We fit delivery aircraft to industrial sites. A mining customer wants to fly rock and water samples from outlying pits to its laboratory, further than battery drones reach, and already has a hydrogen filling post. We need a hydrogen cargo octocopter for this site and its sister sites.

1. Volume: 20 aircraft a year. Price aim: €45,000 each, with no more than €15,000 of tooling in all.
2. Payload: 2.5 kg, in a closed case that takes a packet of 160 x 160 x 80 mm. One person changes the case without tools.
3. Endurance: at least 80 minutes of hover with full payload, on no more than 3.1 kW.
4. Mass: at most 28 kg fuelled but without cargo, so that two people can lift it.
5. Size: turning rotors stay inside a 2.7 m circle. With propellers off it fits a trailer bed of 1.9 x 1.9 m, under a cover 750 mm high.
6. Gusts: total lift at least 1.5 times the loaded weight.
7. Rotor speed: at most 4,100 rpm, for noise.
8. If the hydrogen supply fails, 3 minutes of hover remain for landing.
9. Touchdown at 3 g with full payload, on level ground.
10. Outdoor use from 0 to 40 °C, in light rain.
11. The electrical system runs at 48 V, like our ground equipment.
12. The post fills at 350 bar, through a coupler for a 10 mm nipple. The aircraft is filled at the pad. The gas must shut off if power is lost, and leaks under the covers must be reported.
13. Nobody may have to stand among the rotors when they go live. A remote stop must work even if the autopilot has failed.

## Design

**What the flight asks for**

1. **Take-off mass, 27.4 kg.** My budget for the empty aircraft is 22 kg, but the pieces add up to about 23.7 kg. With 0.9 kg of leads, 0.34 kg of hydrogen and 2.5 kg of cargo that makes 27.4 kg, and I size everything for this. Each rotor then lifts 27.4 x 9.81 / 8 = 34 N in hover.

2. **Propellers of 25 inch (635 mm).** Induced power falls as diameter grows. At 22 inch, the shaft power of 2.56 kW would rise by about 0.35 kW and break the 3.1 kW limit. At 30 inch, eight rotors in a ring with the same tip gap need a 2.85 m circle. With 25 inch the motors stand 670 mm apart, the tips clear each other by 35 mm, and the circle over the tips is 2.39 m.

3. **Direct drive.** An 8108 outrunner is rated at 1.2 N m and gives 1.8 N m at peak. Hover takes about 1.0 N m at 3,060 rpm, so no reducer is needed. At 4,100 rpm lift rises by (4,100 / 3,060)² = 1.8, to 60 N a rotor. Two 6801 bearings carry the shaft, and a retainer passes the lift through the lower one to a shoulder in the base.

**A frame with an empty middle**

4. **Four tubes in a #.** Eight radial arms would meet where the tank must stand. Four arms with stacked rotor pairs put the lower rotors in the upper ones' wake, and hover power has no room for that. Two crosswise tubes with two lengthwise ones on top leave a 648 mm square free. Folding arms would add eight joints with play. The rigid frame measures 1,705 mm over the motors, so it fits the trailer.

5. **Carbon tube, 22 x 19 mm.** Peak lift acts 734 mm outboard of the deck's hangers: 60 N x 0.734 m = 44 N m. The weakest section is at the wire slot, with about 316 mm³ of section modulus, so the stress is about 140 MPa. A slotted sample must prove this.

6. **Clamps with dowels.** Holes for structural screws would weaken the tubes, so milled 6061 saddles and straps grip them. One 3 mm dowel at each crossing, hanger, leg and motor mount sets the angle.

7. **Legs of 5 mm carbon plate, splayed 12°.** At 3 g each foot takes 27.4 x 29.43 / 4 = 202 N. At the lower screw holes that bends the plate with 15 N m over 155 mm³, or 97 MPa. Common carbon plate bears over 400 MPa in bending, but a drilled sample must prove this. In 7075 the four legs would weigh 0.3 kg more, and the battery needs that weight.

**Tank, fuel cells and height**

8. **A 14 litre sphere at 350 bar.** It holds 0.34 kg. At 33.3 kWh/kg and an assumed 47% efficiency that is 5.3 kWh, or about 100 minutes at 3.1 kW. A 200 mm cylinder of equal volume is about 630 mm long and would take the floor that the electronics need.

9. **Fuel cells fore and aft.** With the tank above the fuel cells the aircraft would be about 800 mm high. With one 1.75 kW module in the nose and one in the tail it is 670 mm, and their masses balance. Air enters through three grilles, passes down through each stack and fan, and leaves through slots in the tray.

10. **Gas path.** A solenoid that closes without power and a hand valve sit at the tank's neck. A regulator feeds both modules at 0.6 bar. Three leak sensors watch the stacks and the roof. The gap of about 1.6 mm round the tank vents the shell's highest point.

**Power that can land the aircraft**

11. **Buffer battery, 12 cells, 5 Ah.** Peak demand is about 170 A and the fuel cells give 3,500 / 48 = 73 A, so the battery supplies 97 A for seconds. In flight it is recharged only to 4 V a cell. At an assumed 80% of charge it hovers alone for 44.4 x 5 x 0.8 / 3,100 h = 3.4 minutes; 4 Ah would leave only 2.7.

12. **Start from outside the rotors.** An arming switch under the nose hatch only permits a start; the radio's relay then makes the drives live. A second relay stops them without a command from the flight controller. If the radio drew its 12 V through that unit, the stop could fail with it, so a converter on the power board feeds the radio straight from the 48 V bus.

13. **Leads inside the tubes.** Speed controllers sit under the shell. Each motor lead has 80 mm of slack, which lets its plug out through the slot under the motor mount. Grommets close the slots against rain.

**Structure and covers without costly tools**

14. **Folded deck.** A moulded carbon floor would save mass, but needs a mould and bonded inserts. I fold 1.5 mm 5052 sheet into one deck and two pans, hung from eight saddles. Channels under the tank's feet spread its load.

15. **Formed covers.** An injection mould for an 806 mm shell would alone exceed the tooling limit. Shell, tray, box and lid are vacuum formed in ASA over simple tools, which asks for draft and round edges. Over 20 °C the shell grows 335 x 0.000095 x 20 = 0.6 mm at the tubes; its notches leave 1.7 mm each way.

16. **Cargo on two rails.** The box slides out towards the nose once a spring pin is pulled. With the box out, a 96 mm opening gives access to the filling nipple.

**How the pieces are made**

- Saddles, straps and motor mounts: milled from 6061 bar. Leg saddles, motor mounts and mount straps are anodised black; the rest are still plain.
- Deck, pans, channels and angles: laser cut and bent.
- Legs: milled from carbon plate.
- Propeller plates: laser cut.
- Cradle, ducts, hatches, lugs, combs, hood, battery tray and feet: sintered PA12, with no tools.
- Cargo rails: milled acetal.
- Bought: tubes, motors, propellers, tank, valve, regulator, fuel cells, fans, battery and electronics other than the power and lamp boards.

**Order of assembly**

1. Clamp the grid with its dowels, then the legs.
2. Pull in the motor leads, mate the plugs, and fit grommets and motors.
3. Clamp on the hangers. Join deck and pans on the bench and raise them as one.
4. Fit electronics, fuel cells, then the tank on its cradle; test for leaks.
5. Hold the shell 150 mm above its seat, plug in its leads, lower it, then raise the tray and screw the two together.
6. Fit rails, box and battery. Check each motor's direction, then fit the propellers.

For service, the battery comes out downward once its plug is pulled and two thumb screws are undone.

**Check against the brief**

The model that follows does not yet have the changes that I ask for under 3, 8 and 10; all of them hold up its release.

1. Volume suits the processes. Price and tooling: not costed; formed covers, folded sheet and sintered parts serve them, but quotes must show it before release.
2. Payload and case: met. The room inside is 178 x 178 x 91 mm for a packet of 160 x 160 x 80 mm, and the latch needs no tool.
3. Endurance: about 100 minutes, to be tested. Hover power is estimated at 3.1 kW, with no margin, also to be tested. Air at 40 °C is thinner than at 15 °C and adds about 4%, which breaks the limit: weight must come off.
4. Mass: met by the sum of the pieces, 24.9 kg of 28.
5. Size: met, with 2.39 of 2.7 m, 1,705 of 1,900 mm and 670 of 750 mm.
6. Lift: 1.8 times the weight by calculation, for seconds at the motors' peak torque; to be tested.
7. Rotor speed: met only with the speed controllers limited to 4,100 rpm; at 48 V the motors could turn faster.
8. Reserve: the time isn't shown. The 3.4 minutes drain the battery from 80% of charge to nothing, without cold, age or voltage drop; a discharge at 0 °C must show whether it needs more capacity. The battery's circuit is too weak for gusts on the way down: missed. The 100 A battery fuse is close to the 97 A peak, and on the battery alone, full lift at 170 A would overload it and could drop the aircraft. The battery's fuse, plugs and leads, and its diode on the power board, must be chosen anew for that current. What these and the baffles under 10 add in weight must be saved elsewhere, as hover power has no margin.
9. Touchdown: the leg plates hold by calculation, at 97 MPa. Each foot also twists its clamp round the tube with up to 202 N x 0.062 m = 12.5 N m; whether the screws grip enough must be worked out. The whole aircraft is to be tested.
10. Weather: the covers have room to grow. Rain and fuel cells at 0 °C are to be tested. In hover each fuel cell sheds about 1.55 x 53 / 47 = 1.75 kW of heat; whether its fan can carry that off at 40 °C has to be calculated before release. The motors are open, and the grilles let rain in. Under the side grille the power board has a hood and the tray has drains, but the fuel cells lie open under theirs: missed. Baffles under the nose and tail hatches must lead the water past them and leave the arming switch within reach; what these cost in cooling air has to be tested. Outside the covers, plain saddles and straps grip carbon and would corrode in the wet: these too need anodising.
11. 48 V: met by the fuel cells' 48 V and the battery's 12 x 4 V.
12. Gas: met in layout. Filling needs the cargo box out, the price of a central tank.
13. Start and remote stop: met in layout, to be tested. The radio has a 12 V supply of its own from the 48 V bus, so the stop doesn't need the flight controller's commands or its 12 V output.

One more trade-off remains: the shell needs a second pair of hands while its leads are unplugged.

design.py (build123d, millimetres) builds the pieces and their assembly, and ends with product, the parts list, where each made piece names the folder of its shop programs. Its other words: bodies: what moves as one, the first standing still; joins: how the copies of a body hold; joints: a tree, each at 0 in the pose drawn; after: joints that move first; holds_by: the pair that keeps a setting, or hand, or load; stops: copies that meet at the end of a range; cables: drawn only; order: each copy with the way it comes from, and how far; show: about six seconds of the product at work; comes_out: pulls right out; carries: the load of its use; yearly: how many are made in a year; spec: the ratings, loads, sizes and flows of such a product; drives: what moves each axis; tools: tool points with their payload; balances: it walks, flies, swims or balances. Part 1 of 4:

FILE: design.py
"""Hydrogen cargo octocopter: a # of four carbon tubes, eight rotors, a spherical tank in a cross-shaped shell.

The nose points to -y. Heights are measured from the axes of the crosswise tubes, which stand FRAME_Z over the floor.
"""

import functools
import math

from build123d import *


# ---- Holes for screws
M3_CLEAR, M4_CLEAR = 3.4, 4.5
M3_CORE, M3_THREAD, M3_DRILLED = 2.5, 8, 10.5  # blind tapped holes
M3_PRESSED, M4_PRESSED = 4.2, 5.4  # for self-clinching nuts and standoffs
M3_LOOSE, RIVET_D, RIVET_HOLE = 3.8, 3, 3.2  # for screws and rivets whose places depend on bends
M4_INSERT, M4_INSERT_DEPTH = 5, 8
TAPPING_CLEAR, TAPPING_CORE = 2.6, 1.7  # for 2.2 mm screws in plastic

# ---- Frame
FRAME_Z = 315
GRID = 335  # from the middle to each tube
ARM = 809  # from the middle to the motors, along a tube: a regular octagon
STEP = 24  # the lengthwise tubes lie this far over the crosswise ones
TUBE_D, TUBE_END = 22, 835
TUBE_BORE = 19
WIRE_SLOT_W = 8  # where the motor leads enter and leave a tube
WIRE_IN, SLOT_IN, HOLE_IN = 22, 18, -4  # the slot under the shell: its place, its length, and the lead's place in it
SLOT_OUT = 30  # the slot under a motor mount lets the mated plug in and out
GROMMET_LIP, GROMMET_T, PHASE_D = 1.2, 0.8, 5  # a split grommet in each slot grips the lead
MOTOR_PLUG, MOTOR_PLUG_AT = (22, 5.3, 13.3), -50  # MR30, on edge inside the tube
COIL_R, COIL_TURNS, COIL_FROM, COIL_TO = 6.5, 7, 350, 730  # the lead lies in a loose coil, whose 80 mm of slack bring the plug out of the slot
PIN_D, PIN_L, PIN_HOLE = 3, 6, 3.1  # bonded dowels that set crossings, hangers, motors and legs square on the tubes
PLUG_CAP, PLUG_L, PLUG_D, PLUG_BORE, PLUG_CHAMFER, LEAD_IN = 2, 12, 18.9, 16, 0.8, 0.4

# ---- Tube clamps; their M3 screws are tightened to 0.7 N m
CLAMP_HALF, CLAMP_BOLT = 22, 18  # half width over the ears, and to the screws
CLAMP_GAP = 0.75  # each half stops this short of the tube's axis, so that the screws squeeze
CLAMP_BAND, CLAMP_EAR, CLAMP_ROOT = 3, 4.5, 3.2
CLAMP_BACK, HANGER_BACK = 14, 13  # from the tube's axis to the back of a leg's saddle, and of a hanger's
HANGER_HALF, HANGER_BOLT = 29, 25  # a hanger's saddle is wider than its strap, for the screws of the wall that it carries
WIDE, WIDE_BOLT, NARROW = 22, 6.5, 12  # lengths along the tube
CROSSING_L, CROSSING_R, CROSSING_STRAP = 54, 4, 20
CROSSING_PAD, CROSSING_PAD_R, CROSSING_FLOOR, CROSSING_RIM, CROSSING_RIM_Z = 26, 2, 9, 3, 18
MOUNT_L, MOUNT_W, MOUNT_R, MOUNT_T, MOUNT_Z = 60, 46, 4, 4, 16
MOUNT_RIB, MOUNT_AXIS = (MOUNT_L - NARROW) / 2, 4  # from the mount's middle to its saddles, and outward to the motor's axis
MOUNT_WINDOW = (34, 18, 6)

# ---- Legs
LEG_Y, LEG_SPLAY, LEG_T = 242, 12, 5
LEG_TOP, LEG_W, LEG_TIP_W = 27, 44, 30
FOOT_W, FOOT_T, FOOT_H, FOOT_TOE, FOOT_SOLE = 38, 24, 48, 12, 12
FOOT_BOLTS = (9, 25)  # up from the leg's end

# ---- Motors, 8108 outrunners with 36 slots and 42 poles
MOTOR_D, MOTOR_H, STATOR_D, STATOR_H = 87, 27, 81, 8
MOTOR_SLOTS, MOTOR_POLES, MOTOR_SPOKES = 36, 42, 5
STATOR_Z, STATOR_BORE, AIR_GAP = 9, 56, 0.3
SLOT_MOUTH = 1.6  # between the tips of two teeth
SHAFT_D, BEARING_D, BEARING_W, BEARING_ZS = 12, 21, 5, (2, 13.5)  # 6801
SHOULDER_D, BELL_PRESS = 19, 0.03  # the lift passes from the bell to the shaft by a press fit, and from the lower bearing to a shoulder in the base
MOTOR_BOLT_R, MOTOR_BOLT_ANGLES, MOTOR_THREAD = 20, (60, 120, 240, 300), 6.5  # four M4 on a circle of 40
MOTOR_LEAD = 15  # the leads leave the base this far inboard of the axis
HOLE_OUT = MOUNT_AXIS - MOTOR_LEAD  # their place in the tube's slot

# ---- Propellers, 25 x 8.2 inch
PROP_R, PROP_PITCH = 317.5, 208
PROP_HUB_D, PROP_HUB_H, PROP_BORE, PROP_BOLT_R = 30, 11, 10, 10
# radius, leading and trailing edge off the blade's line, height of the leading edge, thickness
BLADE = [(8, 11.5, 11.5, 5.5, 10), (24, 11.5, 11.5, 6.5, 9.5), (40, 12, 15, 8, 8), (56, 14, 26, 9.5, 6.6), (76, 16, 38, 10.5, 6), (102, 17, 43, 11, 5.6), (135, 17, 42, 11, 5.2),
         (170, 16.5, 38, 11, 4.6), (210, 15, 32, 11, 3.8), (250, 13, 25, 11, 3), (285, 11, 18, 11, 2.3), (308, 8.5, 13, 11, 1.8), (PROP_R, 3, 7, 10.7, 1.2)]
PLATE_D, PLATE_T, PLATE_BORE, PROP_PILOT = 28, 3, 10.3, 9.9
# Each rotor: the way its arm points, its side of the grid, 1 if it turns anticlockwise seen from above, and where its blades stand.
ROTORS = [(-90, 1, -1, 112), (0, -1, 1, 80), (0, 1, -1, 100), (90, -1, 1, 172), (90, 1, -1, 10), (180, -1, 1, 68), (180, 1, -1, 122), (-90, -1, 1, 164)]

# ---- Shell
WALL = 1.6  # after forming
FLANGE_Z = 13.5  # top of the flange at nose and tail; at the sides it is STEP higher
FLANGE_REACH, FLANGE_HALF = 402, 166
FLANGE_CORNER, FLANGE_WAIST = 52, 38  # radii at a lobe's tip and between two lobes
RAMP_FROM, RAMP_TO = 185, 290  # the flange falls by STEP between these distances from the middle
LIP, LIP_R, LIP_DRAFT, ROOT_R = 11, 6, 5, 6
LOBE_REACH, LOBE_HALF, LOBE_DRAFT = 379, 145, 4
RIDGE_AT, RIDGE_Z, RIDGE_SLOPE = 210, 158, 23  # the flat that carries each hatch
ROOF_Z, ROOF_SLOPE = 184, 31  # the flanks on both sides of it
COLLAR_R, COLLAR_Z, COLLAR_DRAFT = 163.5, 185, 4
CONE_Z, CONE_SLOPE = 176, 26  # under the collar the shell flares out
TRIM_H, TRIM_T, TRIM_BORE = 6, 1, 322.8  # the band round the collar's edge; the gap left round the tank vents the shell's highest point
RIDGE_BLEND, SHOULDER_BLEND, CORNER_BLEND, WAIST_BLEND, CONE_BLEND = 18, 72, 64, 90, 22
SEAT_DEPTH, SEAT_MARGIN, SEAT_SIDE = 2, 2, 27  # the hatches lie in shallow recesses with sloping sides
TUBE_NOTCH, NOTCH_SLIDE = 23, 1.2  # the notches are longer each way, for the covers grow with heat and the frame does not
FLANGE_HOLES = [(389, 49), (376, 140), (303, 154)]  # along and across a lobe
WAIST_HOLE = 169

# ---- Hatches, measured down the slope from the hinge
HINGE_AT, HINGE_UP, HINGE_PIN, HINGE_PIN_L = -4, 3.25, 2, 40
HATCH_T, HATCH_TO = 6, 124
KNUCKLE_R = HATCH_T - HINGE_UP
HATCH_NARROW, HATCH_WIDE = 27, 96  # half widths at both ends, before rounding
HATCH_R1, HATCH_R2, HATCH_FRAME = 8, 20, 6
OPENING_FROM, OPENING_TO, OPENING_IN = 11, 115, 7
SLAT_W, SLAT_T, SLAT_PITCH, SLATS = 2.6, 5, 6.3, 16
LUG_W, LUG_L, LUG_SCREW = 24, 8, (4.6, 7)
MAGNET, MAGNET_AT = (5, 25, 2), 120
ANTENNA_AT, ANTENNA_D, ANTENNA_H, ANTENNA_STUD = 99, 58, 6, 12
METER_AT, METER_SLOPE = (351, 89.5), 42  # x and z of its seat on the shoulder
METER_SIZE, METER_WALL = (32, 52, 16), 2
DISPLAY, DISPLAY_Y, METER_SCREWS, METER_LEAD = (22, 23), 10, ((-10, -20), (10, -20)), 5
METER_LOOP = 80  # its lead lies in a loop this long under the shoulder, to lift the shell and unplug it

# ---- Deck and the pans of the fuel cells
SHEET, BEND_R = 1.5, 1.5
TUB_Z = -22  # the tray's bottom under the side lobes
SHORT_POST, BOARD_POST, RAIL_POST = 8, 12, 30
DECK_Z = TUB_Z + SHORT_POST - SHEET  # underside; the short posts pass through the tray and end flush with it
DECK_TOP = DECK_Z + SHEET
TROUGH_Z = DECK_Z - RAIL_POST - WALL  # the tray's bottom under nose, middle and tail
PAN_Z = TROUGH_Z + SHORT_POST - SHEET
FOAM_T, FOAM_GAP = 7, SHORT_POST - SHEET - WALL  # the exhaust seals are squeezed by 30%
FOAM_SUNK = (FOAM_T - FOAM_GAP) / 2  # the lower ones are drawn at their free thickness, this far into pan and tray
POST_HOLE, WASHER_D, WASHER_T = 6, 9, 0.8  # the tray is fast at the rails, and slides on washers at the posts
CUSHION_D, CUSHION_T = 14, 6  # foam that presses it onto them
DECK_REACH, DECK_HALF, DECK_SIDE, END_WALL = GRID - HANGER_BACK, 115, 28, 32
PAN_HALF, PAN_SIDE, PAN_BACK = 118, -12, 20
HANGER_AT = 75
PAN_BOLTS, PAN_BOLT_Z = (-95, 0, 95), 6
DECK_POSTS = [(x, y) for x in (-304, 304) for y in (-98, 98)]
PAN_POSTS = [(x, -304) for x in (-45, 45)]
CORNER_LEG, CORNER_H, CORNER_Z, CORNER_RIVET, CORNER_PITCH = 22, 34, 9, 14, 20  # angles that tie the deck's side walls to its end walls
BEARER_L, BEARER_W, BEARER_H, BEARER_RIVETS = 224, 28, 18, (26, 97, 106)  # channels under the tank's feet, from side wall to side wall
VALVE_OPENING, HOSE_D, HOSE_HOLE = 84, 6, 10
RELIEF_AT, UNION_D, UNION_L, UNION_PORT = (-186, -88), 10, 20, 22  # the relief pipe ends in a bulkhead elbow, M10 x 1, which takes the jet's thrust

# ---- Tray
TUB_REACH, TUB_HALF, TUB_SLIMMER, TRAY_DRAFT, TRAY_R = 356, 131, 11, 12, 8
TRAY_CORNER, TRAY_WAIST, TRAY_GAP, TUB_STEP = 32, 34, 7.5, (126, 172)
VENT_W, VENT_PITCH, VENTS = 7, 10, 11
FILL_HOLE, FILL_Y, RELIEF_HOLE, DRAIN_D = 96, 12, 22, 6  # a hand and the filling coupler reach the tank's valve from below
DRAINS = [(x, y) for x in (190, 330) for y in (-60, 60)]  # under the side hatch

# ---- Tank, 14 litres at 350 bar
TANK_R, TANK_Z = 160, 195
TANK_WALL, TANK_LINER = 8, 2
BOSS_FLANGE_R, BOSS_FLANGE_T, BOSS_RIM = 40, 12, 1  # the gas presses the boss's flange against the inside of the winding
NECK_D, NECK_FROM, NECK_COLLAR, NECK_PORT = 35, 12, 32, 18  # M35 x 1.5 outside, M18 x 1.5 inside
CRADLE_AT, CRADLE_POST, CRADLE_HUB, CRADLE_Z, CRADLE_T, CRADLE_WEB = 60, 16, 70, 24, 7, 8
PAD, PAD_T, PAD_SQUEEZE = (32, 26), 3, 0.4
VALVE_R, VALVE_FROM, VALVE_THREAD, PORT_Z = 19, -22, 22, 2
REGULATOR_L, REGULATOR_D, REGULATOR_NECK, OUTLET_X = 76, 28, (18, 9), 40  # on its round neck the square body turns clear of the neck nut
NIPPLE_D, NIPPLE_L, HAND_WHEEL, HAND_WHEEL_Y = 10, 20, (24, 10), 34
CAP_BORE = 9.7  # the dust cap is stretched onto the nipple
G18, G18_PITCH, FITTING_H = 9.73, 0.907, 19  # G1/8 push-in fittings for 6 mm hose

STACK_Y, STACK_Z, STACK = 228, 8, (220, 150, 84)
END_PLATE, CELL_INSET, TIE_PITCH, SPINE_W = 10, 2, 50, 3
STACK_BOLTS = [(x, y) for x in (-105, 105) for y in (-42, 42)]
TOP_BOLTS = [(105, y) for y in (-20, 38)]
CONTROLLER, CONTROLLER_AT = (42, 95, 16), (-83, 20)
CONTROLLER_BOLTS = [(-x, y) for x, y in TOP_BOLTS]
COLLECTOR, COLLECTOR_X, COLLECTOR_Z = (5, 16, 10), 94, 48  # the stack's two terminal lugs
GAS_X, GAS_Y, INLET_Z, PURGE_Z = 98, 88, 36, 14
FAN, FAN_T, FAN_BOLT, FAN_BORE, FAN_Z = 120, 25, 52.5, 116, PAN_Z + SHEET + FOAM_GAP
DUCT_WALL, DUCT_FLANGE, DUCT_MOUTH = 1.6, 3, (182, 130)
DUCT_LEGS = [(x, y) for x in (-100, 100) for y in (-64, 64)]
GASKET_T, GASKET_W = 3, 8
BUFFER_D, BUFFER_H, BUFFER_STUD = 15, 15, 10
BRACKET_X, BRACKET_T, SWITCH_WALL, SWITCH_Y, SWITCH_Z = 68, 3, 2, -18, 13
SWITCH, SWITCH_THREAD, SWITCH_BUSH, SWITCH_NUT = (13.2, 7.9, 9.7), 6, 9, (8, 2)  # miniature toggle switch, M6 x 0.75
SWITCH_PIVOT, SWITCH_BALL, SWITCH_LEVER, SWITCH_TILT = 6.9, 2.15, 11.1, 12.5
SWITCH_TERMINALS, SWITCH_TERMINAL_L = (-4.7, 0, 4.7), 4.2
LAMP, LAMP_AT, LAMP_HOLES, LAMP_LIFT = (20, 58), (82, 21), (-25, 25), 4
BRACKET_Y, BRACKET_L = 10.5, 81
SENSOR, SENSOR_HEAD, SENSOR_AT, SENSOR_HOLES = (34, 20, 12), (10, 16), (83, 63), [(22, -6), (22, 6)]  # hydrogen sensors
SENSOR_BOLTS = [(SENSOR_AT[0] + x, SENSOR_AT[1] + y) for x, y in SENSOR_HOLES]

# ---- Electrics
PCB_T = 1.6
BOARD, BOARD_X = (186, 88), 218
BOARD_HOLES = [(x, y) for x in (-88, -9, 88) for y in (-39, 39)]
ESC, ESC_Y, ESC_XS, ESC_BOLT = (36, 58, 18), 79, (147, 188, 230, 271), 20
ESC_PLUG_Y = 35
ESC_PLUGS = [(x - BOARD_X, s * ESC_PLUG_Y) for s in (-1, 1) for x in ESC_XS]
SOURCE_PLUGS = [(-38, -17), (-38, 17)]  # nose and tail fuel cell, on the board
BATTERY_PLUG = (-80, 0)
SIGNAL_PLUGS = {"lamp": (86, -25), "meter": (86, 26)}
FEED_PLUGS, ARMING_PLUG, STOP_PLUG = [(73, -36), (73, 36)], (85, -10), (85, 9)
RADIO_SUPPLY, RADIO_SUPPLY_AT = (32, 20, 10), (20, 0)  # the radio's own converter, on the board
LATCHED_PLUG_H = 17
HOOD, HOOD_POST, HOOD_WALL, HOOD_EAVES, HOOD_RISE, HOOD_BOSS = (194, 128), 50, 1.2, (-2, 3), 5, 6  # a roof that keeps rain off the power board
HOOD_POSTS = [(x, y) for x, y in BOARD_HOLES if abs(x) > BOARD[0] / 4]
XT60, XT60_PITCH, XT60_PIN = (15.6, 8.2, 24), 7.2, 4.5
XT90, XT90_PITCH, XT90_PIN = (21, 10.2, 30), 11, 6.4
BATTERY, BATTERY_X, BATTERY_FLOOR, BATTERY_WALL = (84, 142, 58), -262, 4, 2
BATTERY_ROOM = (BATTERY[0] + 3, BATTERY[1] + 3)  # packs vary, and swell
BAY, BAY_OPENING, BAY_DOOR, DOOR_T, DOOR_Z = (94, 152), (98, 156), (104, 162), 1.6, TUB_Z - 0.5  # the battery comes out downward on its tray, whose flange shuts the opening
BATTERY_BOLTS, BATTERY_EAR, BATTERY_LEAD = [(0, -85), (0, 85)], 14, (40, 16, 57)
MAIN_AT, MAIN_PLUG, MAIN_BOLT, MAIN_PITCH, MAIN_WINDOW = (-192, 58), (14, 34, 24), 24, 20, (22, 42)  # AS150U; the plug hangs under the tray, free for a hand
MAIN_GRIP = 0.05  # the socket is this much tighter than the plug, and holds it by friction
BELT_W, BELT_T, BELT_YS = 20, 1.2, (-32, 32)
PILOT, PILOT_X, PILOT_PLATE, PILOT_BOLTS = (44, 82, 16), -146, (62, 112), (-30, 30)
DAMPER_D, DAMPER_H, DAMPER_WALL, DAMPER_NECK, DAMPER_LIP = 12, 12, 0.6, 6, 9  # hollow balls of about 0.5 N/mm: the flight controller floats at 22 Hz, the rotors turn at 50 and more
DAMPERS = [(x, y) for x in (-24, 24) for y in (-49, 49)]
RADIO, RADIO_AT, RANGER, RANGER_AT, UNIT_BOLT = (56, 34, 15), (-92, 0), (46, 20, 16), (-192, -36), 19
RANGER_WINDOW = (14, 28)
AERIALS, AERIAL_D, AERIAL_L, AERIAL_THREAD, AERIAL_HOLE = [(-288, 101), (302, 82)], 10, 52, 6.35, 13  # SMA; they hang under the metal, one at each side
SUPPLY, SUPPLY_PLACES = (46, 22, 14), [(-226, -99), (-226, 99)]
FUSE, FUSE_AT = (66, 22, 22), (0, 88)
COMB_X, COMB_Y, COMB, COMB_SCREWS = 78, 101, (6, 16, 54), (-2, 6.5)
COMB_WAYS = {"plus": (-3, 5.5), "feed": (5, 3), "bus": (10.5, 2), "aerial": (15.5, 2), "minus": (23, 5.5), "motor": (34, PHASE_D)}  # height and diameter of each cable that a comb holds

# ---- Cargo
BOX_HALF, BOX_Z, BOX_R, BOX_DRAFT, BOX_WALL = 91, -153, 12, 3, 1.7
RIM_HALF, RIM_R, RIM_T, LID_DEPTH = 108, 3, 1.9, 7
RAIL, RAIL_R, RAIL_X, RAIL_BOLT = (24, 236, 14), 3, 100, (113, 72)
GROOVE, GROOVE_DEPTH, LATCH_Y, LATCH_NOTCH = 4.4, 8.5, -92, 5
LATCH_THREAD, LATCH_L, LATCH_PIN, LATCH_TRAVEL = 8, 15, 4, 4  # index plunger M8 x 1

# ---- Hose grommets, to their data sheet
RUBBER_GROMMET_HOLE = 10  # hole in the panel
RUBBER_GROMMET_T = 1.5  # panel thickness
RUBBER_GROMMET_BORE = 7  # bore, for the hose
RUBBER_GROMMET_OD = 14  # flange diameter
RUBBER_GROMMET_F = 2  # flange thickness, each side
RUBBER_GROMMET_H = 5.5  # height over all
RUBBER_GROMMET_SKIN = 0  # skin that closes the bore at the outer face, 0 if open


def sin(degrees):
    return math.sin(math.radians(degrees))


def cos(degrees):
    return math.cos(math.radians(degrees))


def tan(degrees):
    return math.tan(math.radians(degrees))


UP = (Align.CENTER, Align.CENTER, Align.MIN)
DOWN = (Align.CENTER, Align.CENTER, Align.MAX)
BOTH = (1, -1)
FLIP = Rot(180, 0, 0)


# ---------------------------------------------------------------- Frame
def tube(crossing_side):
    """A frame tube along x. The dowels of the crossings enter it from above (1) or from below (-1), those of the hangers from +y."""
    with BuildPart() as part:
        with BuildSketch(Plane.YZ):
            Circle(TUBE_D / 2)
            Circle(TUBE_BORE / 2, mode=Mode.SUBTRACT)
        extrude(amount=TUBE_END, both=True)
        with BuildSketch():
            for x, length in ((WIRE_IN, SLOT_IN), (ARM - MOUNT_AXIS, SLOT_OUT)):
                with Locations((x, 0), (-x, 0)):
                    SlotOverall(length, WIRE_SLOT_W)
            with Locations(*[(s * (ARM - MOUNT_AXIS - MOUNT_RIB), 0) for s in BOTH]):
                Circle(PIN_HOLE / 2)
        extrude(amount=TUBE_D, mode=Mode.SUBTRACT)
        with BuildSketch():
            with Locations((GRID, 0), (-GRID, 0)):
                Circle(PIN_HOLE / 2)
        extrude(amount=crossing_side * TUBE_D, mode=Mode.SUBTRACT)
        with Locations(*[Location((s * HANGER_AT, 0, 0), (-90, 0, 0)) for s in BOTH]):
            Cylinder(PIN_HOLE / 2, TUBE_D, align=UP, mode=Mode.SUBTRACT)
    return part.part


def make_crosswise_tube():
    return tube(1)


def make_lengthwise_tube():
    """The dowels of its two legs enter it from +y."""
    with BuildPart() as part:
        add(tube(-1))
        with Locations(*[Location((s * LEG_Y, 0, 0), (-90 - LEG_SPLAY, 0, 0)) for s in BOTH]):
            Cylinder(PIN_HOLE / 2, TUBE_D, align=UP, mode=Mode.SUBTRACT)
    return part.part


def slot_grommet(length, hole):
    """Lines a slot of a tube that lies along x, and shuts it against rain."""
    with BuildPart() as grommet:
        for lip, inner, outer in ((0, TUBE_BORE / 2, TUBE_D / 2), (GROMMET_LIP, TUBE_D / 2, TUBE_D / 2 + GROMMET_T), (GROMMET_LIP, TUBE_BORE / 2 - GROMMET_T, TUBE_BORE / 2)):
            with BuildPart():
                with BuildSketch():
                    SlotOverall(length + 2 * lip, WIRE_SLOT_W + 2 * lip)
                extrude(amount=TUBE_D)
                Cylinder(outer, 2 * length, rotation=(0, 90, 0), mode=Mode.INTERSECT)
                Cylinder(inner, 2 * length, rotation=(0, 90, 0), mode=Mode.SUBTRACT)
        with Locations((hole, 0)):
            Hole(PHASE_D / 2)
    return grommet.part


def make_tube_grommet():
    return slot_grommet(SLOT_IN, HOLE_IN)


def make_motor_grommet():
    return slot_grommet(SLOT_OUT, HOLE_OUT)


def make_motor_plug():
    with BuildPart() as plug:
        with BuildSketch(Plane.YZ) as section:
            Rectangle(*MOTOR_PLUG[1:])
            chamfer(section.vertices().group_by(Axis.Y)[0], 1.5)  # the key
        extrude(amount=MOTOR_PLUG[0] / 2, both=True)
    return plug.part


def make_tube_plug():
    with BuildPart() as plug:
        Cylinder(TUBE_D / 2, PLUG_CAP, align=UP)
        chamfer(plug.edges().sort_by(Axis.Z)[-1], PLUG_CHAMFER)
        Cylinder(PLUG_D / 2, PLUG_L, align=DOWN)
        chamfer(plug.edges().sort_by(Axis.Z)[0], LEAD_IN)
        Cylinder(PLUG_BORE / 2, PLUG_L, align=DOWN, mode=Mode.SUBTRACT)
    return plug.part


def clamp_bolts(length):
    """The screws of a strap or saddle whose tube lies along y."""
    return [(s * CLAMP_BOLT, y) for s in BOTH for y in ((WIDE_BOLT, -WIDE_BOLT) if length == WIDE else (0,))]


def strap_section():
    with BuildSketch() as section:
        Circle(TUBE_D / 2 + CLAMP_BAND)
        Rectangle(2 * CLAMP_HALF, 2 * (CLAMP_GAP + CLAMP_EAR))
        fillet([v for v in section.vertices() if v.Y > 0 and abs(v.X) < CLAMP_BOLT], CLAMP_ROOT)
        fillet([v for v in section.vertices() if v.Y > 0 and abs(v.X) > CLAMP_BOLT], 1)
        Circle(TUBE_D / 2, mode=Mode.SUBTRACT)
        split(bisect_by=Plane.XZ.offset(-CLAMP_GAP), keep=Keep.BOTTOM)
    return section.sketch


def saddle_section(back, half=CLAMP_HALF):
    with BuildSketch() as section:
        with Locations((0, -(back + CLAMP_GAP) / 2)):
            RectangleRounded(2 * half, back - CLAMP_GAP, 1)
        Circle(TUBE_D / 2, mode=Mode.SUBTRACT)
    return section.sketch


def clamp_half(section, length):
    with BuildPart() as part:
        with BuildSketch(Plane.XZ):
            add(section)
        extrude(amount=length / 2, both=True)
        with Locations(*clamp_bolts(length)):
            Hole(M3_CLEAR / 2)
    return part.part


def make_wide_strap():
    return clamp_half(strap_section(), WIDE)


def make_narrow_strap():
    return clamp_half(strap_section(), NARROW)


def make_leg_saddle():
    with BuildPart() as saddle:
        add(clamp_half(saddle_section(CLAMP_BACK), WIDE))
        Hole(PIN_HOLE / 2)
    return saddle.part


HANGER_BOLTS = [(s * HANGER_BOLT, 0) for s in BOTH]


def make_hanger_saddle():
    """Clamped and dowelled to its tube before the deck comes; its rounded corners lead the wall in."""
    with BuildPart() as saddle:
        with BuildSketch(Plane.XZ):
            add(saddle_section(HANGER_BACK, HANGER_HALF))
        extrude(amount=NARROW / 2, both=True)
        with Locations(*clamp_bolts(NARROW), *HANGER_BOLTS):
            Hole(1.5)  # M3
        Hole(PIN_HOLE / 2)
    return saddle.part


def blind_m3():
    """A blind M3 hole that goes down from z = 0."""
    with BuildPart() as hole:
        with BuildSketch(Plane.XZ):
            Polygon((0, 0), (0, -M3_DRILLED - M3_CORE / 2 * tan(20)), (M3_CORE / 2, -M3_DRILLED), (M3_CORE / 2, -M3_THREAD), (1.5, -M3_THREAD), (1.5, 0), align=None)
        revolve(axis=Axis.Z)
    return hole.part


CROSSING_LOWER_BOLTS = [(a * CROSSING_STRAP, b * CLAMP_BOLT) for a in BOTH for b in BOTH]


def crossing_pockets():
    with BuildSketch() as pockets:
        with Locations(*[(0, s * (CROSSING_PAD / 2 + CLAMP_HALF / 2)) for s in BOTH]):
            RectangleRounded(CROSSING_L - 2 * CROSSING_RIM, CLAMP_HALF, CLAMP_ROOT)
    return pockets.sketch


def make_crossing_saddle():
    """Lies on a crosswise tube (along x) and carries a lengthwise one."""
    with BuildPart() as block:
        with BuildSketch(Plane.XY.offset(CLAMP_GAP)):
            RectangleRounded(CROSSING_L, 2 * CLAMP_HALF, CROSSING_R)
        extrude(amount=CROSSING_RIM_Z - CLAMP_GAP)
        with BuildSketch(Plane.XY.offset(CROSSING_RIM_Z)):
            RectangleRounded(2 * CLAMP_HALF, WIDE, CROSSING_PAD_R)
        extrude(amount=STEP - CLAMP_GAP - CROSSING_RIM_Z)
        with BuildSketch(Plane.XY.offset(CROSSING_FLOOR)):
            add(crossing_pockets())
        extrude(amount=STEP, mode=Mode.SUBTRACT)
        Cylinder(TUBE_D / 2, 2 * CROSSING_L, rotation=(0, 90, 0), mode=Mode.SUBTRACT)
        with Locations((0, 0, STEP)):
            Cylinder(TUBE_D / 2, 2 * CROSSING_L, rotation=(90, 0, 0), mode=Mode.SUBTRACT)
        with Locations(*[(x, y, STEP - CLAMP_GAP) for x, y in clamp_bolts(WIDE)]):
            add(blind_m3(), mode=Mode.SUBTRACT)
        with Locations(*CROSSING_LOWER_BOLTS):
            Hole(1.5)  # M3
        Hole(PIN_HOLE / 2)
    return block.part


MOTOR_BOLTS = [(MOTOR_BOLT_R * cos(a), MOTOR_BOLT_R * sin(a)) for a in MOTOR_BOLT_ANGLES]
MOUNT_HOLES = [(MOUNT_AXIS + x, y) for x, y in MOTOR_BOLTS]
MOUNT_BOLTS = [(a * MOUNT_RIB, b * CLAMP_BOLT) for a in BOTH for b in BOTH]


def make_motor_mount():
    """A plate with two saddles under it; the tube lies along x, and ends at +x."""
    with BuildPart() as mount:
        with BuildSketch(Plane.XY.offset(CLAMP_GAP)):
            RectangleRounded(MOUNT_L, MOUNT_W, MOUNT_R)
            RectangleRounded(*MOUNT_WINDOW, mode=Mode.SUBTRACT)
            with Locations(*MOUNT_HOLES):
                Circle(M4_CLEAR / 2, mode=Mode.SUBTRACT)
        extrude(amount=MOUNT_Z - CLAMP_GAP)
        Box(MOUNT_L - 2 * NARROW, 2 * MOUNT_W, MOUNT_Z - MOUNT_T, align=UP, mode=Mode.SUBTRACT)
        Cylinder(TUBE_D / 2, 2 * MOUNT_L, rotation=(0, 90, 0), mode=Mode.SUBTRACT)
        with Locations(*[Pos(x, y, CLAMP_GAP) * FLIP for x, y in MOUNT_BOLTS]):
            add(blind_m3(), mode=Mode.SUBTRACT)
        with Locations((-MOUNT_RIB, 0)):
            Hole(PIN_HOLE / 2)
    return mount.part


# A leg hangs on the inner side of its tube; its end is where the sole under it meets the floor.
LEG_MID = CLAMP_BACK + LEG_T / 2
LEG_L = round((FRAME_Z + STEP - LEG_MID * sin(LEG_SPLAY)) / cos(LEG_SPLAY) - FOOT_SOLE)


def leg_outline():
    with BuildSketch() as outline:
        Polygon((-LEG_W / 2, LEG_TOP), (-LEG_W / 2, -LEG_TOP), (-LEG_TIP_W / 2, -LEG_L), (LEG_TIP_W / 2, -LEG_L), (LEG_W / 2, -LEG_TOP), (LEG_W / 2, LEG_TOP), align=None)
        fillet(outline.vertices().group_by(Axis.Y)[-1], 14)
        fillet(outline.vertices().group_by(Axis.Y)[0], 3)
    return outline.sketch


LEG_HOLES = [(y, x) for x, y in clamp_bolts(WIDE)] + [(0, up - LEG_L) for up in FOOT_BOLTS]


def make_leg():
    with BuildPart() as leg:
        with BuildSketch():
            add(leg_outline())
            with Locations(*LEG_HOLES):
                Circle(M3_CLEAR / 2, mode=Mode.SUBTRACT)
        extrude(amount=LEG_T)
    return leg.part


def make_foot():
    """A shoe over the leg's end: z runs up the leg from that end, x outward from the leg's middle plane."""
    sole = (FRAME_Z + STEP - LEG_MID * sin(LEG_SPLAY)) / cos(LEG_SPLAY) - LEG_L
    outer, inner, top = LEG_T / 2 + 4, LEG_T / 2 + 4 - FOOT_T, FOOT_H - FOOT_SOLE
    toe = inner - FOOT_TOE
    with BuildPart() as foot:
        with BuildSketch(Plane.XZ) as side:
            Polygon((outer, top), (inner, top), (inner, 3), (toe, 1), (toe, -sole - toe * tan(LEG_SPLAY)), (outer, -sole - outer * tan(LEG_SPLAY)), align=None)
            fillet(side.vertices(), 3)
        extrude(amount=FOOT_W / 2, both=True)
        with BuildSketch(Plane.YZ):
            with Locations((0, LEG_L)):
                add(leg_outline())
            offset(amount=0.3)
            split(bisect_by=Plane.XZ, keep=Keep.BOTTOM)
        extrude(amount=LEG_T / 2 + 0.25, both=True, mode=Mode.SUBTRACT)
        with Locations(*[Plane.YZ * Pos(0, up) for up in FOOT_BOLTS]):
            Hole(M3_CLEAR / 2)
    return foot.part


# ---------------------------------------------------------------- Motors and propellers
def make_motor_base():
    hub, rim, shoulder, lower = BEARING_D / 2, STATOR_BORE / 2, SHOULDER_D / 2, BEARING_ZS[0] + BEARING_W
    with BuildPart() as base:
        with BuildSketch(Plane.XZ):
            Polygon((hub, 0), (rim + 2, 0), (MOTOR_D / 2 - 1, 4), (MOTOR_D / 2 - 1, 5), (rim, 5), (rim, STATOR_Z + STATOR_H), (rim - 2, STATOR_Z + STATOR_H), (rim - 2, MOTOR_THREAD + 1),
                    (hub + 1.5, MOTOR_THREAD + 1), (hub + 1.5, BEARING_ZS[1] + BEARING_W), (hub, BEARING_ZS[1] + BEARING_W),
                    (hub, BEARING_ZS[1]), (shoulder, BEARING_ZS[1]), (shoulder, lower), (hub, lower), align=None)
        revolve(axis=Axis.Z)
        with Locations(*MOTOR_BOLTS):
            Cylinder(2, MOTOR_THREAD, align=UP, mode=Mode.SUBTRACT)  # M4
        with BuildSketch():
            with PolarLocations(rim + 7, 8):
                SlotOverall(18, 6, rotation=90)  # cooling air
        extrude(amount=5, mode=Mode.SUBTRACT)
    return base.part


def stator_teeth():
    with BuildSketch() as teeth:
        with PolarLocations((STATOR_D + STATOR_BORE) / 4, MOTOR_SLOTS):
            Rectangle((STATOR_D - STATOR_BORE) / 2 - 1, 2)
    return teeth.sketch


def make_motor_core():
    with BuildPart() as core:
        with BuildSketch(Plane.XY.offset(STATOR_Z)):
            Circle(STATOR_D / 2)
            Circle(STATOR_D / 2 - 1, mode=Mode.SUBTRACT)
            Circle(STATOR_BORE / 2 + 2)
            Circle(STATOR_BORE / 2, mode=Mode.SUBTRACT)
            add(stator_teeth())
            with PolarLocations(STATOR_D / 2, MOTOR_SLOTS, 180 / MOTOR_SLOTS):
                Rectangle(4, SLOT_MOUTH, mode=Mode.SUBTRACT)
        extrude(amount=STATOR_H)
    return core.part


def make_motor_windings():
    inner, outer, middle = STATOR_BORE / 2 + 2.2, STATOR_D / 2 - 1.3, STATOR_Z + STATOR_H / 2
    with BuildPart() as coil:
        with BuildSketch(Plane.YZ.offset(inner)):
            with Locations((0, middle)):
                SlotOverall(STATOR_H + 5, 4.2, rotation=90)
                Rectangle(2, STATOR_H, mode=Mode.SUBTRACT)
        extrude(amount=outer - inner)
    with BuildPart() as windings:
        with BuildSketch(Plane.XY.offset(STATOR_Z - 3.5)):
            Circle(inner + 3)
            Circle(inner + 1, mode=Mode.SUBTRACT)  # the links between the coils
        extrude(amount=2)
        with PolarLocations(0, MOTOR_SLOTS):
            add(coil.part)
    return windings.part


def make_motor_bearing():
    with BuildPart() as bearing:
        Cylinder(BEARING_D / 2, BEARING_W, align=UP)
        Hole(SHAFT_D / 2 + 0.03)
        with BuildSketch(Plane.XY, Plane.XY.offset(BEARING_W - 0.3)):
            Circle(BEARING_D / 2 - 1.3)
            Circle(SHAFT_D / 2 + 1.3, mode=Mode.SUBTRACT)  # the shields lie a little under the rings
        extrude(amount=0.3, mode=Mode.SUBTRACT)
    return bearing.part


BELL_HUB_Z = BEARING_ZS[1] + BEARING_W + 1


def make_motor_bell():
    rim, yoke, bore = MOTOR_D / 2, MOTOR_D / 2 - 1.2, (SHAFT_D - BELL_PRESS) / 2
    with BuildPart() as bell:
        with BuildSketch(Plane.XZ):
            Polygon((bore, BELL_HUB_Z), (14, BELL_HUB_Z), (14, 23), (rim - 4, 20.3), (rim - 3.5, 18), (yoke, 18), (yoke, 5.6), (rim, 5.6), (rim, 20.5), (rim - 2, 22.5),
                    (PROP_HUB_D / 2, MOTOR_H - 1), (PROP_HUB_D / 2, MOTOR_H), (bore, MOTOR_H), align=None)
        revolve(axis=Axis.Z)
        with BuildSketch(Plane.XY.offset(18)) as windows:
            Circle(rim - 3)
            Circle(PROP_HUB_D / 2 + 2, mode=Mode.SUBTRACT)
            with PolarLocations(rim / 2, MOTOR_SPOKES, 18):
                Rectangle(rim, 7, mode=Mode.SUBTRACT)
            fillet(windows.vertices(), 2.5)
        extrude(amount=MOTOR_H, mode=Mode.SUBTRACT)
        with PolarLocations(PROP_BOLT_R, 4, 45):
            Hole(1.5)  # M3
    return bell.part


def make_motor_magnets():
    with BuildPart() as magnets:
        with BuildSketch(Plane.XY.offset(STATOR_Z)):
            Circle(MOTOR_D / 2 - 1.2)
            Circle(STATOR_D / 2 + AIR_GAP, mode=Mode.SUBTRACT)
            with PolarLocations(STATOR_D / 2 + AIR_GAP, MOTOR_POLES):
                Rectangle(2, 1, mode=Mode.SUBTRACT)
        extrude(amount=STATOR_H)
    return magnets.part


def make_motor_shaft():
    """Hollow, with a retainer under the lower bearing and a pilot for the propeller."""
    r, low, high, pilot = SHAFT_D / 2, BEARING_ZS[0] - 0.05, BEARING_ZS[1] + BEARING_W + 0.05, PROP_PILOT / 2
    top = MOTOR_H + PROP_HUB_H + PLATE_T + 0.5
    with BuildPart() as shaft:
        with BuildSketch(Plane.XZ):
            Polygon((2.5, 0.5), (r + 1.2, 0.5), (r + 1.2, low), (r, low), (r, high), (r + 1.2, high), (r + 1.2, BELL_HUB_Z), (r, BELL_HUB_Z), (r, MOTOR_H), (pilot, MOTOR_H),
                    (pilot, top - 0.5), (pilot - 0.5, top), (2.5, top), align=None)
        revolve(axis=Axis.Z)
    return shaft.part


def propeller(hand):
    """Two blades along x; with hand = 1 it lifts when it turns anticlockwise, seen from above."""
    with BuildPart() as blade:
        for r, lead, trail, height, thick in BLADE:
            shaped = min((r - BLADE[0][0]) / 60, 1)  # the root is an oval, the blade an aerofoil
            pitch = math.degrees(math.atan(PROP_PITCH / (2 * math.pi * max(r, 85)))) * shaped
            chord, points = (lead + trail) / cos(pitch), []
            for turn in range(0, 360, 20):
                back = (1 - cos(turn)) / 2
                up = thick / 2 * sin(turn) * (1 + 0.62 * shaped * cos(turn)) + shaped * chord * 0.14 * back * (1 - back)
                points.append((hand * (lead - back * chord * cos(pitch) - up * sin(pitch)), height - back * chord * sin(pitch) + up * cos(pitch)))
            with BuildSketch(Plane.YZ.offset(r)):
                aerofoil = Edge.make_spline([Vector(p) for p in points], periodic=True, parameters=list(range(len(points) + 1)))
                add(Face(Wire(aerofoil)))
        loft()
    with BuildPart() as prop:
        Cylinder(PROP_HUB_D / 2, PROP_HUB_H, align=UP)
        with PolarLocations(0, 2):
            add(blade.part)
        Hole(PROP_BORE / 2)
        with PolarLocations(PROP_BOLT_R, 4, 45):
            Hole(M3_CLEAR / 2)
    return prop.part


def make_anticlockwise_propeller():
    return propeller(1)


def make_clockwise_propeller():
    return propeller(-1)


def make_propeller_plate():
    with BuildPart() as plate:
        Cylinder(PLATE_D / 2, PLATE_T, align=UP)
        Hole(PLATE_BORE / 2)
        with PolarLocations(PROP_BOLT_R, 4, 45):
            Hole(M3_CLEAR / 2)
    return plate.part


# ---------------------------------------------------------------- Shell and tray
def blend(a, b, reach):
    """The greater of two heights over a face, with the crease between the faces rounded over reach."""
    return max(a, b) + max(reach - abs(a - b), 0) ** 3 / (6 * reach**2)


def over_hull(x, y, z):
    """Height of a point over the hull: four lobes (ridge, flanks, walls) that flow into a cone with a collar."""
    lean, lobes = (z - FLANGE_Z) * tan(LOBE_DRAFT), []
    for along, across in ((abs(x), abs(y)), (abs(y), abs(x))):
        ridge = (z - RIDGE_Z) * cos(RIDGE_SLOPE) + (along - RIDGE_AT) * sin(RIDGE_SLOPE)
        flank = (z - ROOF_Z) * cos(ROOF_SLOPE) + across * sin(ROOF_SLOPE)
        wall = blend(across - LOBE_HALF + lean, along - LOBE_REACH + lean, CORNER_BLEND)
        lobes.append(blend(blend(ridge, flank, RIDGE_BLEND), wall, SHOULDER_BLEND))
    out = math.hypot(x, y) - COLLAR_R
    cone = out * cos(CONE_SLOPE) + (z - CONE_Z) * sin(CONE_SLOPE)
    collar = out + (z - COLLAR_Z) * tan(COLLAR_DRAFT)
    return -blend(blend(blend(-lobes[0], -lobes[1], WAIST_BLEND), -cone, CONE_BLEND), -collar, CONE_BLEND / 2)


def hull_radius(bearing, z, inset):
    """How far from the middle the hull, or a skin inset under it, lies at this bearing and height."""
    near, far = COLLAR_R - 20, LOBE_REACH + 50
    for _ in range(22):
        r = (near + far) / 2
        x, y = r * cos(bearing), r * sin(bearing)
        height = over_hull(x, y, z)
        if inset:
            height += inset * math.hypot(over_hull(x + 0.1, y, z) - height, over_hull(x, y + 0.1, z) - height, over_hull(x, y, z + 0.1) - height) * 10
        near, far = (near, r) if height > 0 else (r, far)
    return r


def hull(inset):
    """The hull as a loft through level sections, to a little over the collar; each section is four like splines, one for each lobe, in six patches each."""
    bearings, levels, sections = [1.5 * k for k in range(31)], 40, []
    for z in ((COLLAR_Z + 4) * k / levels for k in range(levels + 1)):
        half = [Vector(hull_radius(a, z, inset), 0, 0).rotate(Axis.Z, a) + (0, 0, z) for a in bearings]
        points = [Vector(p.X, -p.Y, z) for p in half[:0:-1]] + half
        speed = math.hypot(half[-1].X, half[-1].Y) * math.radians(1.5)
        ways = [Vector(cos(45), sin(45)) * speed, Vector(-cos(45), sin(45)) * speed]
        lobe = Edge.make_spline(points, ways, parameters=list(range(len(points))), scale=False)
        seams = [lobe.param_at_point(p) for p in points[::10]]
        sections.append(Wire([lobe.trim(a, b).rotate(Axis.Z, 90 * k) for k in range(4) for a, b in zip(seams, seams[1:])]))
    return Solid.make_loft(sections)


def cross(reach, half, corner, waist, slimmer=0):
    """Four lobes; those at the sides may be slimmer than nose and tail."""
    with BuildSketch() as outline:
        Rectangle(2 * reach, 2 * (half - slimmer))
        Rectangle(2 * half, 2 * reach)
        fillet([v for v in outline.vertices() if max(abs(v.X), abs(v.Y)) > half + 1], corner)
        fillet([v for v in outline.vertices() if max(abs(v.X), abs(v.Y)) < half + 1], waist)
    return outline.sketch


RAMP_RUN = (RAMP_TO - RAMP_FROM) / 2
RAMP_R = (RAMP_RUN**2 + (STEP / 2) ** 2) / STEP  # the ramp is two like arcs


def under_flange(drop):
    """All that lies under the stepped top of the flange, lowered square to it by drop."""
    far, slope = FLANGE_REACH + 60, math.degrees(math.asin(RAMP_RUN / RAMP_R))
    turn = (RAMP_FROM + RAMP_RUN - drop * sin(slope), FLANGE_Z + STEP / 2 - drop * cos(slope))
    with BuildPart() as room:
        with BuildSketch(Plane.YZ):
            with BuildLine():
                high = Line((0, FLANGE_Z + STEP - drop), (RAMP_FROM, FLANGE_Z + STEP - drop))
                crest = RadiusArc(high @ 1, turn, RAMP_R - drop)
                dip = RadiusArc(crest @ 1, (RAMP_TO, FLANGE_Z - drop), -RAMP_R - drop)
                Polyline(dip @ 1, (far, FLANGE_Z - drop), (far, -100), (0, -100), high @ 0)
            make_face()
            mirror(about=Plane.YZ)
        extrude(amount=far, both=True)
    return room.part


def brim(inset, low):
    """The flange with its drafted lip, as a solid that stands on z = low."""
    with BuildPart() as flange:
        for z in (low, FLANGE_Z + STEP + 5):
            less = inset + (z - FLANGE_Z) * tan(LIP_DRAFT)
            with BuildSketch(Plane.XY.offset(z)):
                add(cross(FLANGE_REACH - less, FLANGE_HALF - less, FLANGE_CORNER - less, FLANGE_WAIST + less))
        loft(ruled=True)
        add(under_flange(inset), mode=Mode.INTERSECT)
        lip = [e for f in flange.faces() if abs(f.normal_at().Z) < 0.5 for e in f.edges()]
        top = [e for f in flange.faces() if f.normal_at().Z > 0.5 for e in f.edges()]
        fillet([e for e in top if any(e.is_same(other) for other in lip)], LIP_R - inset)
    return flange.part


# The seat of a hatch on the +x lobe: x runs down the slope from the hinge.
SEAT = Location((RIDGE_AT, 0, RIDGE_Z), (0, RIDGE_SLOPE, 0)) * Pos(HINGE_AT, 0, -SEAT_DEPTH)
HATCH_WAYS = (-90, 0, 90)  # nose, left side, tail
HATCH_SEATS = [Rot(0, 0, a) * SEAT for a in HATCH_WAYS]
ANTENNA_SEAT = Rot(0, 0, 180) * SEAT * Pos(ANTENNA_AT, 0, 0)
METER_SEAT = Location((METER_AT[0], 0, METER_AT[1]), (0, METER_SLOPE, 0))
LUG_SCREWS = [(LUG_SCREW[0], s * LUG_SCREW[1]) for s in BOTH]


def hatch_outline(grow=0.0, start=None, end=None, slope=0):
    """The hatch seen square on, or from above if it lies on a slope; start and end move its narrow and wide ends, for the openings inside it."""
    flare = math.degrees(math.atan((HATCH_WIDE - HATCH_NARROW) / (HATCH_TO + KNUCKLE_R)))
    start, end = start or -KNUCKLE_R - grow, end or HATCH_TO + grow
    narrow, wide = (HATCH_NARROW + (x + KNUCKLE_R) * tan(flare) + grow / cos(flare) for x in (start, end))
    start, end = start * cos(slope), end * cos(slope)
    with BuildSketch() as outline:
        Polygon((start, -narrow), (end, -wide), (end, wide), (start, narrow), align=None)
        fillet(outline.vertices().group_by(Axis.X)[-1], HATCH_R2 + grow)
        fillet(outline.vertices().group_by(Axis.X)[0], max(HATCH_R1 + grow, 5))
    return outline.sketch


def hatch_opening():
    """The opening under the hatch of the +x lobe, seen from above."""
    with BuildSketch() as opening:
        with Locations((SEAT.position.X, 0)):
            add(hatch_outline(-OPENING_IN, OPENING_FROM, OPENING_TO, RIDGE_SLOPE))
    return opening.sketch


def antenna_outline(grow):
    with BuildSketch() as outline:
        Circle(ANTENNA_D / 2 + grow)
    return outline.sketch


def meter_outline(grow):
    with BuildSketch() as outline:
        RectangleRounded(METER_SIZE[0] + 2 * grow, METER_SIZE[1] + 2 * grow, 2 + grow)
    return outline.sketch


def recess(outline, inset):
    """A shallow seat whose sides slope, so that it leaves the forming tool."""
    with BuildPart() as pad:
        for rise in (0, 7):
            with BuildSketch(Plane.XY.offset(rise - inset)):
                add(outline(SEAT_MARGIN + inset * tan(SEAT_SIDE / 2) + rise / tan(SEAT_SIDE)))
        loft(ruled=True)
    return pad.part


def shell_body(inset, low):
    """The shell's outer form as a solid that stands on z = low; with inset = WALL it is the room inside, and the forming tool."""
    with BuildPart() as body:
        add(hull(inset))
        add(brim(inset, low))
        lobes = [face for face in body.faces() if face.bounding_box().size.Z > COLLAR_Z / 2]
        fillet([edge for face in lobes for edge in face.edges() if edge.bounding_box().max.Z < FLANGE_Z + STEP + 1], ROOT_R + inset)
        with Locations(*HATCH_SEATS):
            add(recess(hatch_outline, inset), mode=Mode.SUBTRACT)
        with Locations(ANTENNA_SEAT):
            add(recess(antenna_outline, inset), mode=Mode.SUBTRACT)
        with Locations(METER_SEAT):
            add(recess(meter_outline, inset), mode=Mode.SUBTRACT)
    return body.part


def flange_holes():
    """x, y and the height of the flange's top at each of its 28 screws."""
    lobes = [(a * along, b * across) for along, across in FLANGE_HOLES for a in BOTH for b in BOTH]
    waists = [(a * WAIST_HOLE, b * WAIST_HOLE) for a in BOTH for b in BOTH]
    return [(x, y, FLANGE_Z + STEP) for x, y in lobes + waists] + [(y, x, FLANGE_Z) for x, y in lobes]


def seat_holes():
    """Place and diameter of each hole that is drilled square to a seat."""
    holes = [(seat * Pos(x, y), TAPPING_CLEAR) for seat in HATCH_SEATS for x, y in LUG_SCREWS]
    holes += [(METER_SEAT * Pos(x, y), TAPPING_CLEAR) for x, y in METER_SCREWS]
    return holes + [(METER_SEAT, METER_LEAD), (ANTENNA_SEAT, ANTENNA_STUD + 0.5)]


def tube_ways(reach):
    """The four tubes with their clearance, drawn out by reach, upward (+) or downward (-)."""
    with BuildPart() as ways:
        for plane, z in ((Plane.YZ, 0), (Plane.XZ, STEP)):
            with BuildSketch(plane):
                with Locations(*[(s * GRID, z + reach / 2) for s in BOTH]):
                    RectangleRounded(TUBE_NOTCH + 2 * NOTCH_SLIDE, abs(reach) + TUBE_NOTCH, TUBE_NOTCH / 2)
            extrude(amount=FLANGE_HALF + 20, both=True)
    return ways.part


@functools.cache
def make_shell():
    with BuildPart() as shell:
        add(shell_body(0, -5))
        split(bisect_by=Plane.XY.offset(COLLAR_Z), keep=Keep.BOTTOM)
        add(shell_body(WALL, -10), mode=Mode.SUBTRACT)
        add(under_flange(LIP).fuse(tube_ways(-20)), mode=Mode.SUBTRACT)
        with BuildSketch():
            with Locations(*[Rot(0, 0, a) for a in HATCH_WAYS]):
                add(hatch_opening())
        extrude(amount=COLLAR_Z, mode=Mode.SUBTRACT)
        with BuildPart(mode=Mode.SUBTRACT):
            for at, d in seat_holes() + [(Pos(p), M3_CLEAR) for p in flange_holes()]:
                with Locations(at):
                    Cylinder(d / 2, 4 * WALL)
    return shell.part


def round_collar(more, low, high):
    """A solid that follows the collar's outside between two heights, larger by more."""
    rings = [[Vector(hull_radius(a, z, 0) + more, 0, z).rotate(Axis.Z, a) for a in range(0, 360, 5)] for z in (low, (low + high) / 2, high)]
    return Solid.make_loft([Wire(Edge.make_spline(ring, periodic=True, parameters=list(range(len(ring) + 1)))) for ring in rings])


def make_collar_trim():
    """An edge profile pushed onto the collar, between its cut edge and the tank's fibres."""
    top = COLLAR_Z + TRIM_T
    with BuildPart() as trim:
        add(round_collar(TRIM_T, top - TRIM_H, top))
        with BuildPart(mode=Mode.SUBTRACT):
            add(round_collar(0.02, top - TRIM_H - 1, COLLAR_Z))
            Cylinder(COLLAR_R - WALL - 0.05, top, align=UP, mode=Mode.SUBTRACT)
        Hole(TRIM_BORE / 2)
    return trim.part


def under_tray(inset):
    """All that lies under the tray's bottom, raised square to it by inset: a trough from nose to tail, and a step up to each side lobe."""
    run, rise, far = (TUB_STEP[1] - TUB_STEP[0]) / 2, TUB_Z - TROUGH_Z, FLANGE_REACH
    radius = (run**2 + (rise / 2) ** 2) / rise
    slope = math.degrees(math.asin(run / radius))
    turn = (TUB_STEP[0] + run - inset * sin(slope), TROUGH_Z + rise / 2 + inset * cos(slope))
    with BuildPart() as room:
        with BuildSketch(Plane.XZ):
            with BuildLine():
                low = Line((0, TROUGH_Z + inset), (TUB_STEP[0], TROUGH_Z + inset))
                dip = RadiusArc(low @ 1, turn, inset - radius)
                crest = RadiusArc(dip @ 1, (TUB_STEP[1], TUB_Z + inset), radius + inset)
                Polyline(crest @ 1, (far, TUB_Z + inset), (far, -100), (0, -100), low @ 0)
            make_face()
            mirror(about=Plane.YZ)
        extrude(amount=far, both=True)
    return room.part

def tray_body(inset, plate):
    """The tray's outer form, hanging from a square plate; with inset = WALL it is the room inside, and the forming tool."""
    top = FLANGE_Z + STEP + 10
    with BuildPart() as tub:
        for z in (TROUGH_Z - 5, top):
            more = (z - TUB_Z) * tan(TRAY_DRAFT) - inset / cos(TRAY_DRAFT)
            with BuildSketch(Plane.XY.offset(z)):
                add(cross(TUB_REACH + more, TUB_HALF + more, TRAY_CORNER + more, TRAY_WAIST - more, TUB_SLIMMER))
        loft(ruled=True)
        add(under_tray(inset), mode=Mode.SUBTRACT)
        walls = [face for face in tub.faces() if face.bounding_box().size.Z > STEP + STEP]
        fillet([edge for face in walls for edge in face.edges() if edge.bounding_box().max.Z < 0], TRAY_R - inset)
    with BuildPart() as body:
        Box(plate, plate, top + inset, align=UP)
        add(under_flange(2 * WALL - inset), mode=Mode.SUBTRACT)
        add(tub.part)
        walls = [face for face in body.faces() if face.bounding_box().min.Z < -5 and face.bounding_box().max.Z > 5]
        fillet([edge for face in walls for edge in face.edges() if edge.bounding_box().min.Z > 5], ROOT_R + inset)
    return body.part


def tray_outline():
    return cross(FLANGE_REACH - TRAY_GAP, FLANGE_HALF - TRAY_GAP, FLANGE_CORNER - TRAY_GAP, FLANGE_WAIST + TRAY_GAP)


def exhaust_slots():
    with BuildSketch() as slots:
        for k in range(VENTS):
            x = (k - (VENTS - 1) / 2) * VENT_PITCH
            with Locations((x, STACK_Y), (x, -STACK_Y)):
                SlotOverall(round(math.sqrt(FAN_BORE**2 - 4 * x * x)), VENT_W, rotation=90)
    return slots.sketch


def bay_outline(size, ear):
    """The battery's opening or its door, with an ear of this width round each screw."""
    with BuildSketch() as outline:
        RectangleRounded(*size, 6)
        RectangleRounded(ear, 2 * BATTERY_BOLTS[1][1] + ear, 6)
    return outline.sketch


def tray_openings():
    """For the battery, its plug, the rangefinder and the tank's valve."""
    with BuildSketch() as openings:
        with Locations((BATTERY_X, 0)):
            add(bay_outline(BAY_OPENING, BATTERY_EAR + 4))
        fillet([v for v in openings.vertices() if abs(v.X - BATTERY_X) < BATTERY_EAR and abs(v.Y) < BAY_OPENING[1] / 2 + 1], 2)
        with Locations(MAIN_AT):
            RectangleRounded(*MAIN_WINDOW, 6)
        with Locations(RANGER_AT):
            RectangleRounded(*RANGER_WINDOW, 6)
        with Locations((0, FILL_Y)):
            Circle(FILL_HOLE / 2)
    return openings.sketch


RAIL_BOLTS = [(a * RAIL_BOLT[0], b * RAIL_BOLT[1]) for a in BOTH for b in BOTH]
PURGE_AT = (-GAS_X, GAS_Y - STACK_Y)
HOSE_EXITS = [(s * PURGE_AT[0], s * PURGE_AT[1], TROUGH_Z) for s in BOTH]


def make_rubber_grommet_grommet():
    with BuildPart() as grommet:
        with Locations((0, 0, RUBBER_GROMMET_F / 2), (0, 0, -RUBBER_GROMMET_T - RUBBER_GROMMET_F / 2)):
            Cylinder(RUBBER_GROMMET_OD / 2, RUBBER_GROMMET_F)
        fillet(grommet.edges(), 0.4 * RUBBER_GROMMET_F)
        with Locations((0, 0, -RUBBER_GROMMET_T / 2)):
            Cylinder(RUBBER_GROMMET_HOLE / 2, RUBBER_GROMMET_T)  # the groove that the panel sits in
        with Locations((0, 0, RUBBER_GROMMET_F - RUBBER_GROMMET_SKIN)):
            Cylinder(RUBBER_GROMMET_BORE / 2, RUBBER_GROMMET_H - RUBBER_GROMMET_SKIN, align=(Align.CENTER, Align.CENTER, Align.MAX), mode=Mode.SUBTRACT)
        rims = grommet.edges().filter_by(GeomType.CIRCLE).filter_by(lambda e: abs(e.radius - RUBBER_GROMMET_BORE / 2) < 0.01).sort_by(Axis.Z)
        fillet(rims[:1] if RUBBER_GROMMET_SKIN else rims, 0.2 * RUBBER_GROMMET_F)
    return grommet.part


def make_tray_cushion():
    with BuildPart() as cushion:
        Cylinder(CUSHION_D / 2, CUSHION_T, align=UP)
        Hole(2.5)
    return cushion.part


def tray_holes():
    """x, y, the height of the tray's outside there, and the diameter of each drilled hole."""
    holes = [(x, y, z - 2 * WALL, M3_CLEAR) for x, y, z in flange_holes()]
    holes += [(x, y, TUB_Z, POST_HOLE) for x, y in DECK_POSTS] + [(s * x, s * y, TROUGH_Z, POST_HOLE) for x, y in PAN_POSTS for s in BOTH]
    holes += [(x, y, TROUGH_Z, M4_CLEAR) for x, y in RAIL_BOLTS] + [(*at, HOSE_HOLE) for at in HOSE_EXITS]
    return holes + [(*RELIEF_AT, TUB_Z, RELIEF_HOLE)] + [(*at, TUB_Z, AERIAL_HOLE) for at in AERIALS] + [(*at, TUB_Z, DRAIN_D) for at in DRAINS]


@functools.cache
def make_tray():
    with BuildPart() as tray:
        add(tray_body(0, 2 * FLANGE_REACH))
        add(tray_body(WALL, 2 * FLANGE_REACH + 10), mode=Mode.SUBTRACT)
        with BuildSketch():
            add(tray_outline())
        extrude(amount=100, both=True, mode=Mode.INTERSECT)
        add(tube_ways(20), mode=Mode.SUBTRACT)
        with BuildSketch(Plane.XY.offset(TROUGH_Z - 1)):
            add(exhaust_slots())
            add(tray_openings())
        extrude(amount=-TROUGH_Z, mode=Mode.SUBTRACT)
        with BuildPart(mode=Mode.SUBTRACT):
            for x, y, z, d in tray_holes():
                with Locations((x, y, z)):
                    Cylinder(d / 2, 4 * WALL)
    return tray.part


def make_hatch():
    with BuildPart() as hatch:
        with BuildSketch():
            add(hatch_outline())
        extrude(amount=HATCH_T)
        with BuildSketch(Plane.XY.offset(-1)):
            add(hatch_outline(-HATCH_FRAME, OPENING_FROM, OPENING_TO))
        extrude(amount=HATCH_T + 2, mode=Mode.SUBTRACT)
        with BuildSketch(Plane.XY.offset(HATCH_T - SLAT_T)):
            with Locations(((OPENING_FROM + OPENING_TO) / 2, 0)):
                with GridLocations(SLAT_PITCH, 0, SLATS, 1):
                    Rectangle(SLAT_W, 2 * HATCH_WIDE)
            add(hatch_outline(-HATCH_FRAME / 2), mode=Mode.INTERSECT)
        extrude(amount=SLAT_T)
        with BuildSketch(Plane.XZ):  # the narrow end is rounded about the pin
            with Locations((-KNUCKLE_R, HINGE_UP)):
                Rectangle(2 * KNUCKLE_R, 2 * HATCH_T)
            with Locations((0, HINGE_UP)):
                Circle(KNUCKLE_R - 0.05, mode=Mode.SUBTRACT)
                Circle(HINGE_PIN / 2 + 0.15)
        extrude(amount=HATCH_WIDE, both=True, mode=Mode.SUBTRACT)
        Box(2 * LUG_L + 2, LUG_W + 0.6, 3 * HATCH_T, mode=Mode.SUBTRACT)
        with Locations((MAGNET_AT, 0)):
            Box(MAGNET[0] + 0.3, MAGNET[1] + 0.3, MAGNET[2] + 0.1, align=UP, mode=Mode.SUBTRACT)
    return hatch.part


def make_magnet():
    with BuildPart() as magnet:
        Box(*MAGNET, align=UP)
    return magnet.part


def make_hinge_lug():
    with BuildPart() as lug:
        with Locations(((LUG_L - KNUCKLE_R) / 2, 0)):
            Box(LUG_L + KNUCKLE_R, LUG_W, HATCH_T, align=UP)
        fillet(lug.edges().filter_by(Axis.Y).group_by(Axis.Z)[-1], 2)
        with Locations(Plane.XZ * Pos(0, HINGE_UP)):
            Hole(HINGE_PIN / 2 + 0.1)
        with Locations(*LUG_SCREWS):
            Cylinder(TAPPING_CORE / 2, HATCH_T - 0.6, align=UP, mode=Mode.SUBTRACT)
    return lug.part


def make_antenna():
    with BuildPart() as puck:
        Cylinder(ANTENNA_D / 2, ANTENNA_H, align=UP)
        fillet(puck.edges().sort_by(Axis.Z)[-1], 2.5)
        Cylinder(ANTENNA_STUD / 2, 11, align=DOWN)
    return puck.part
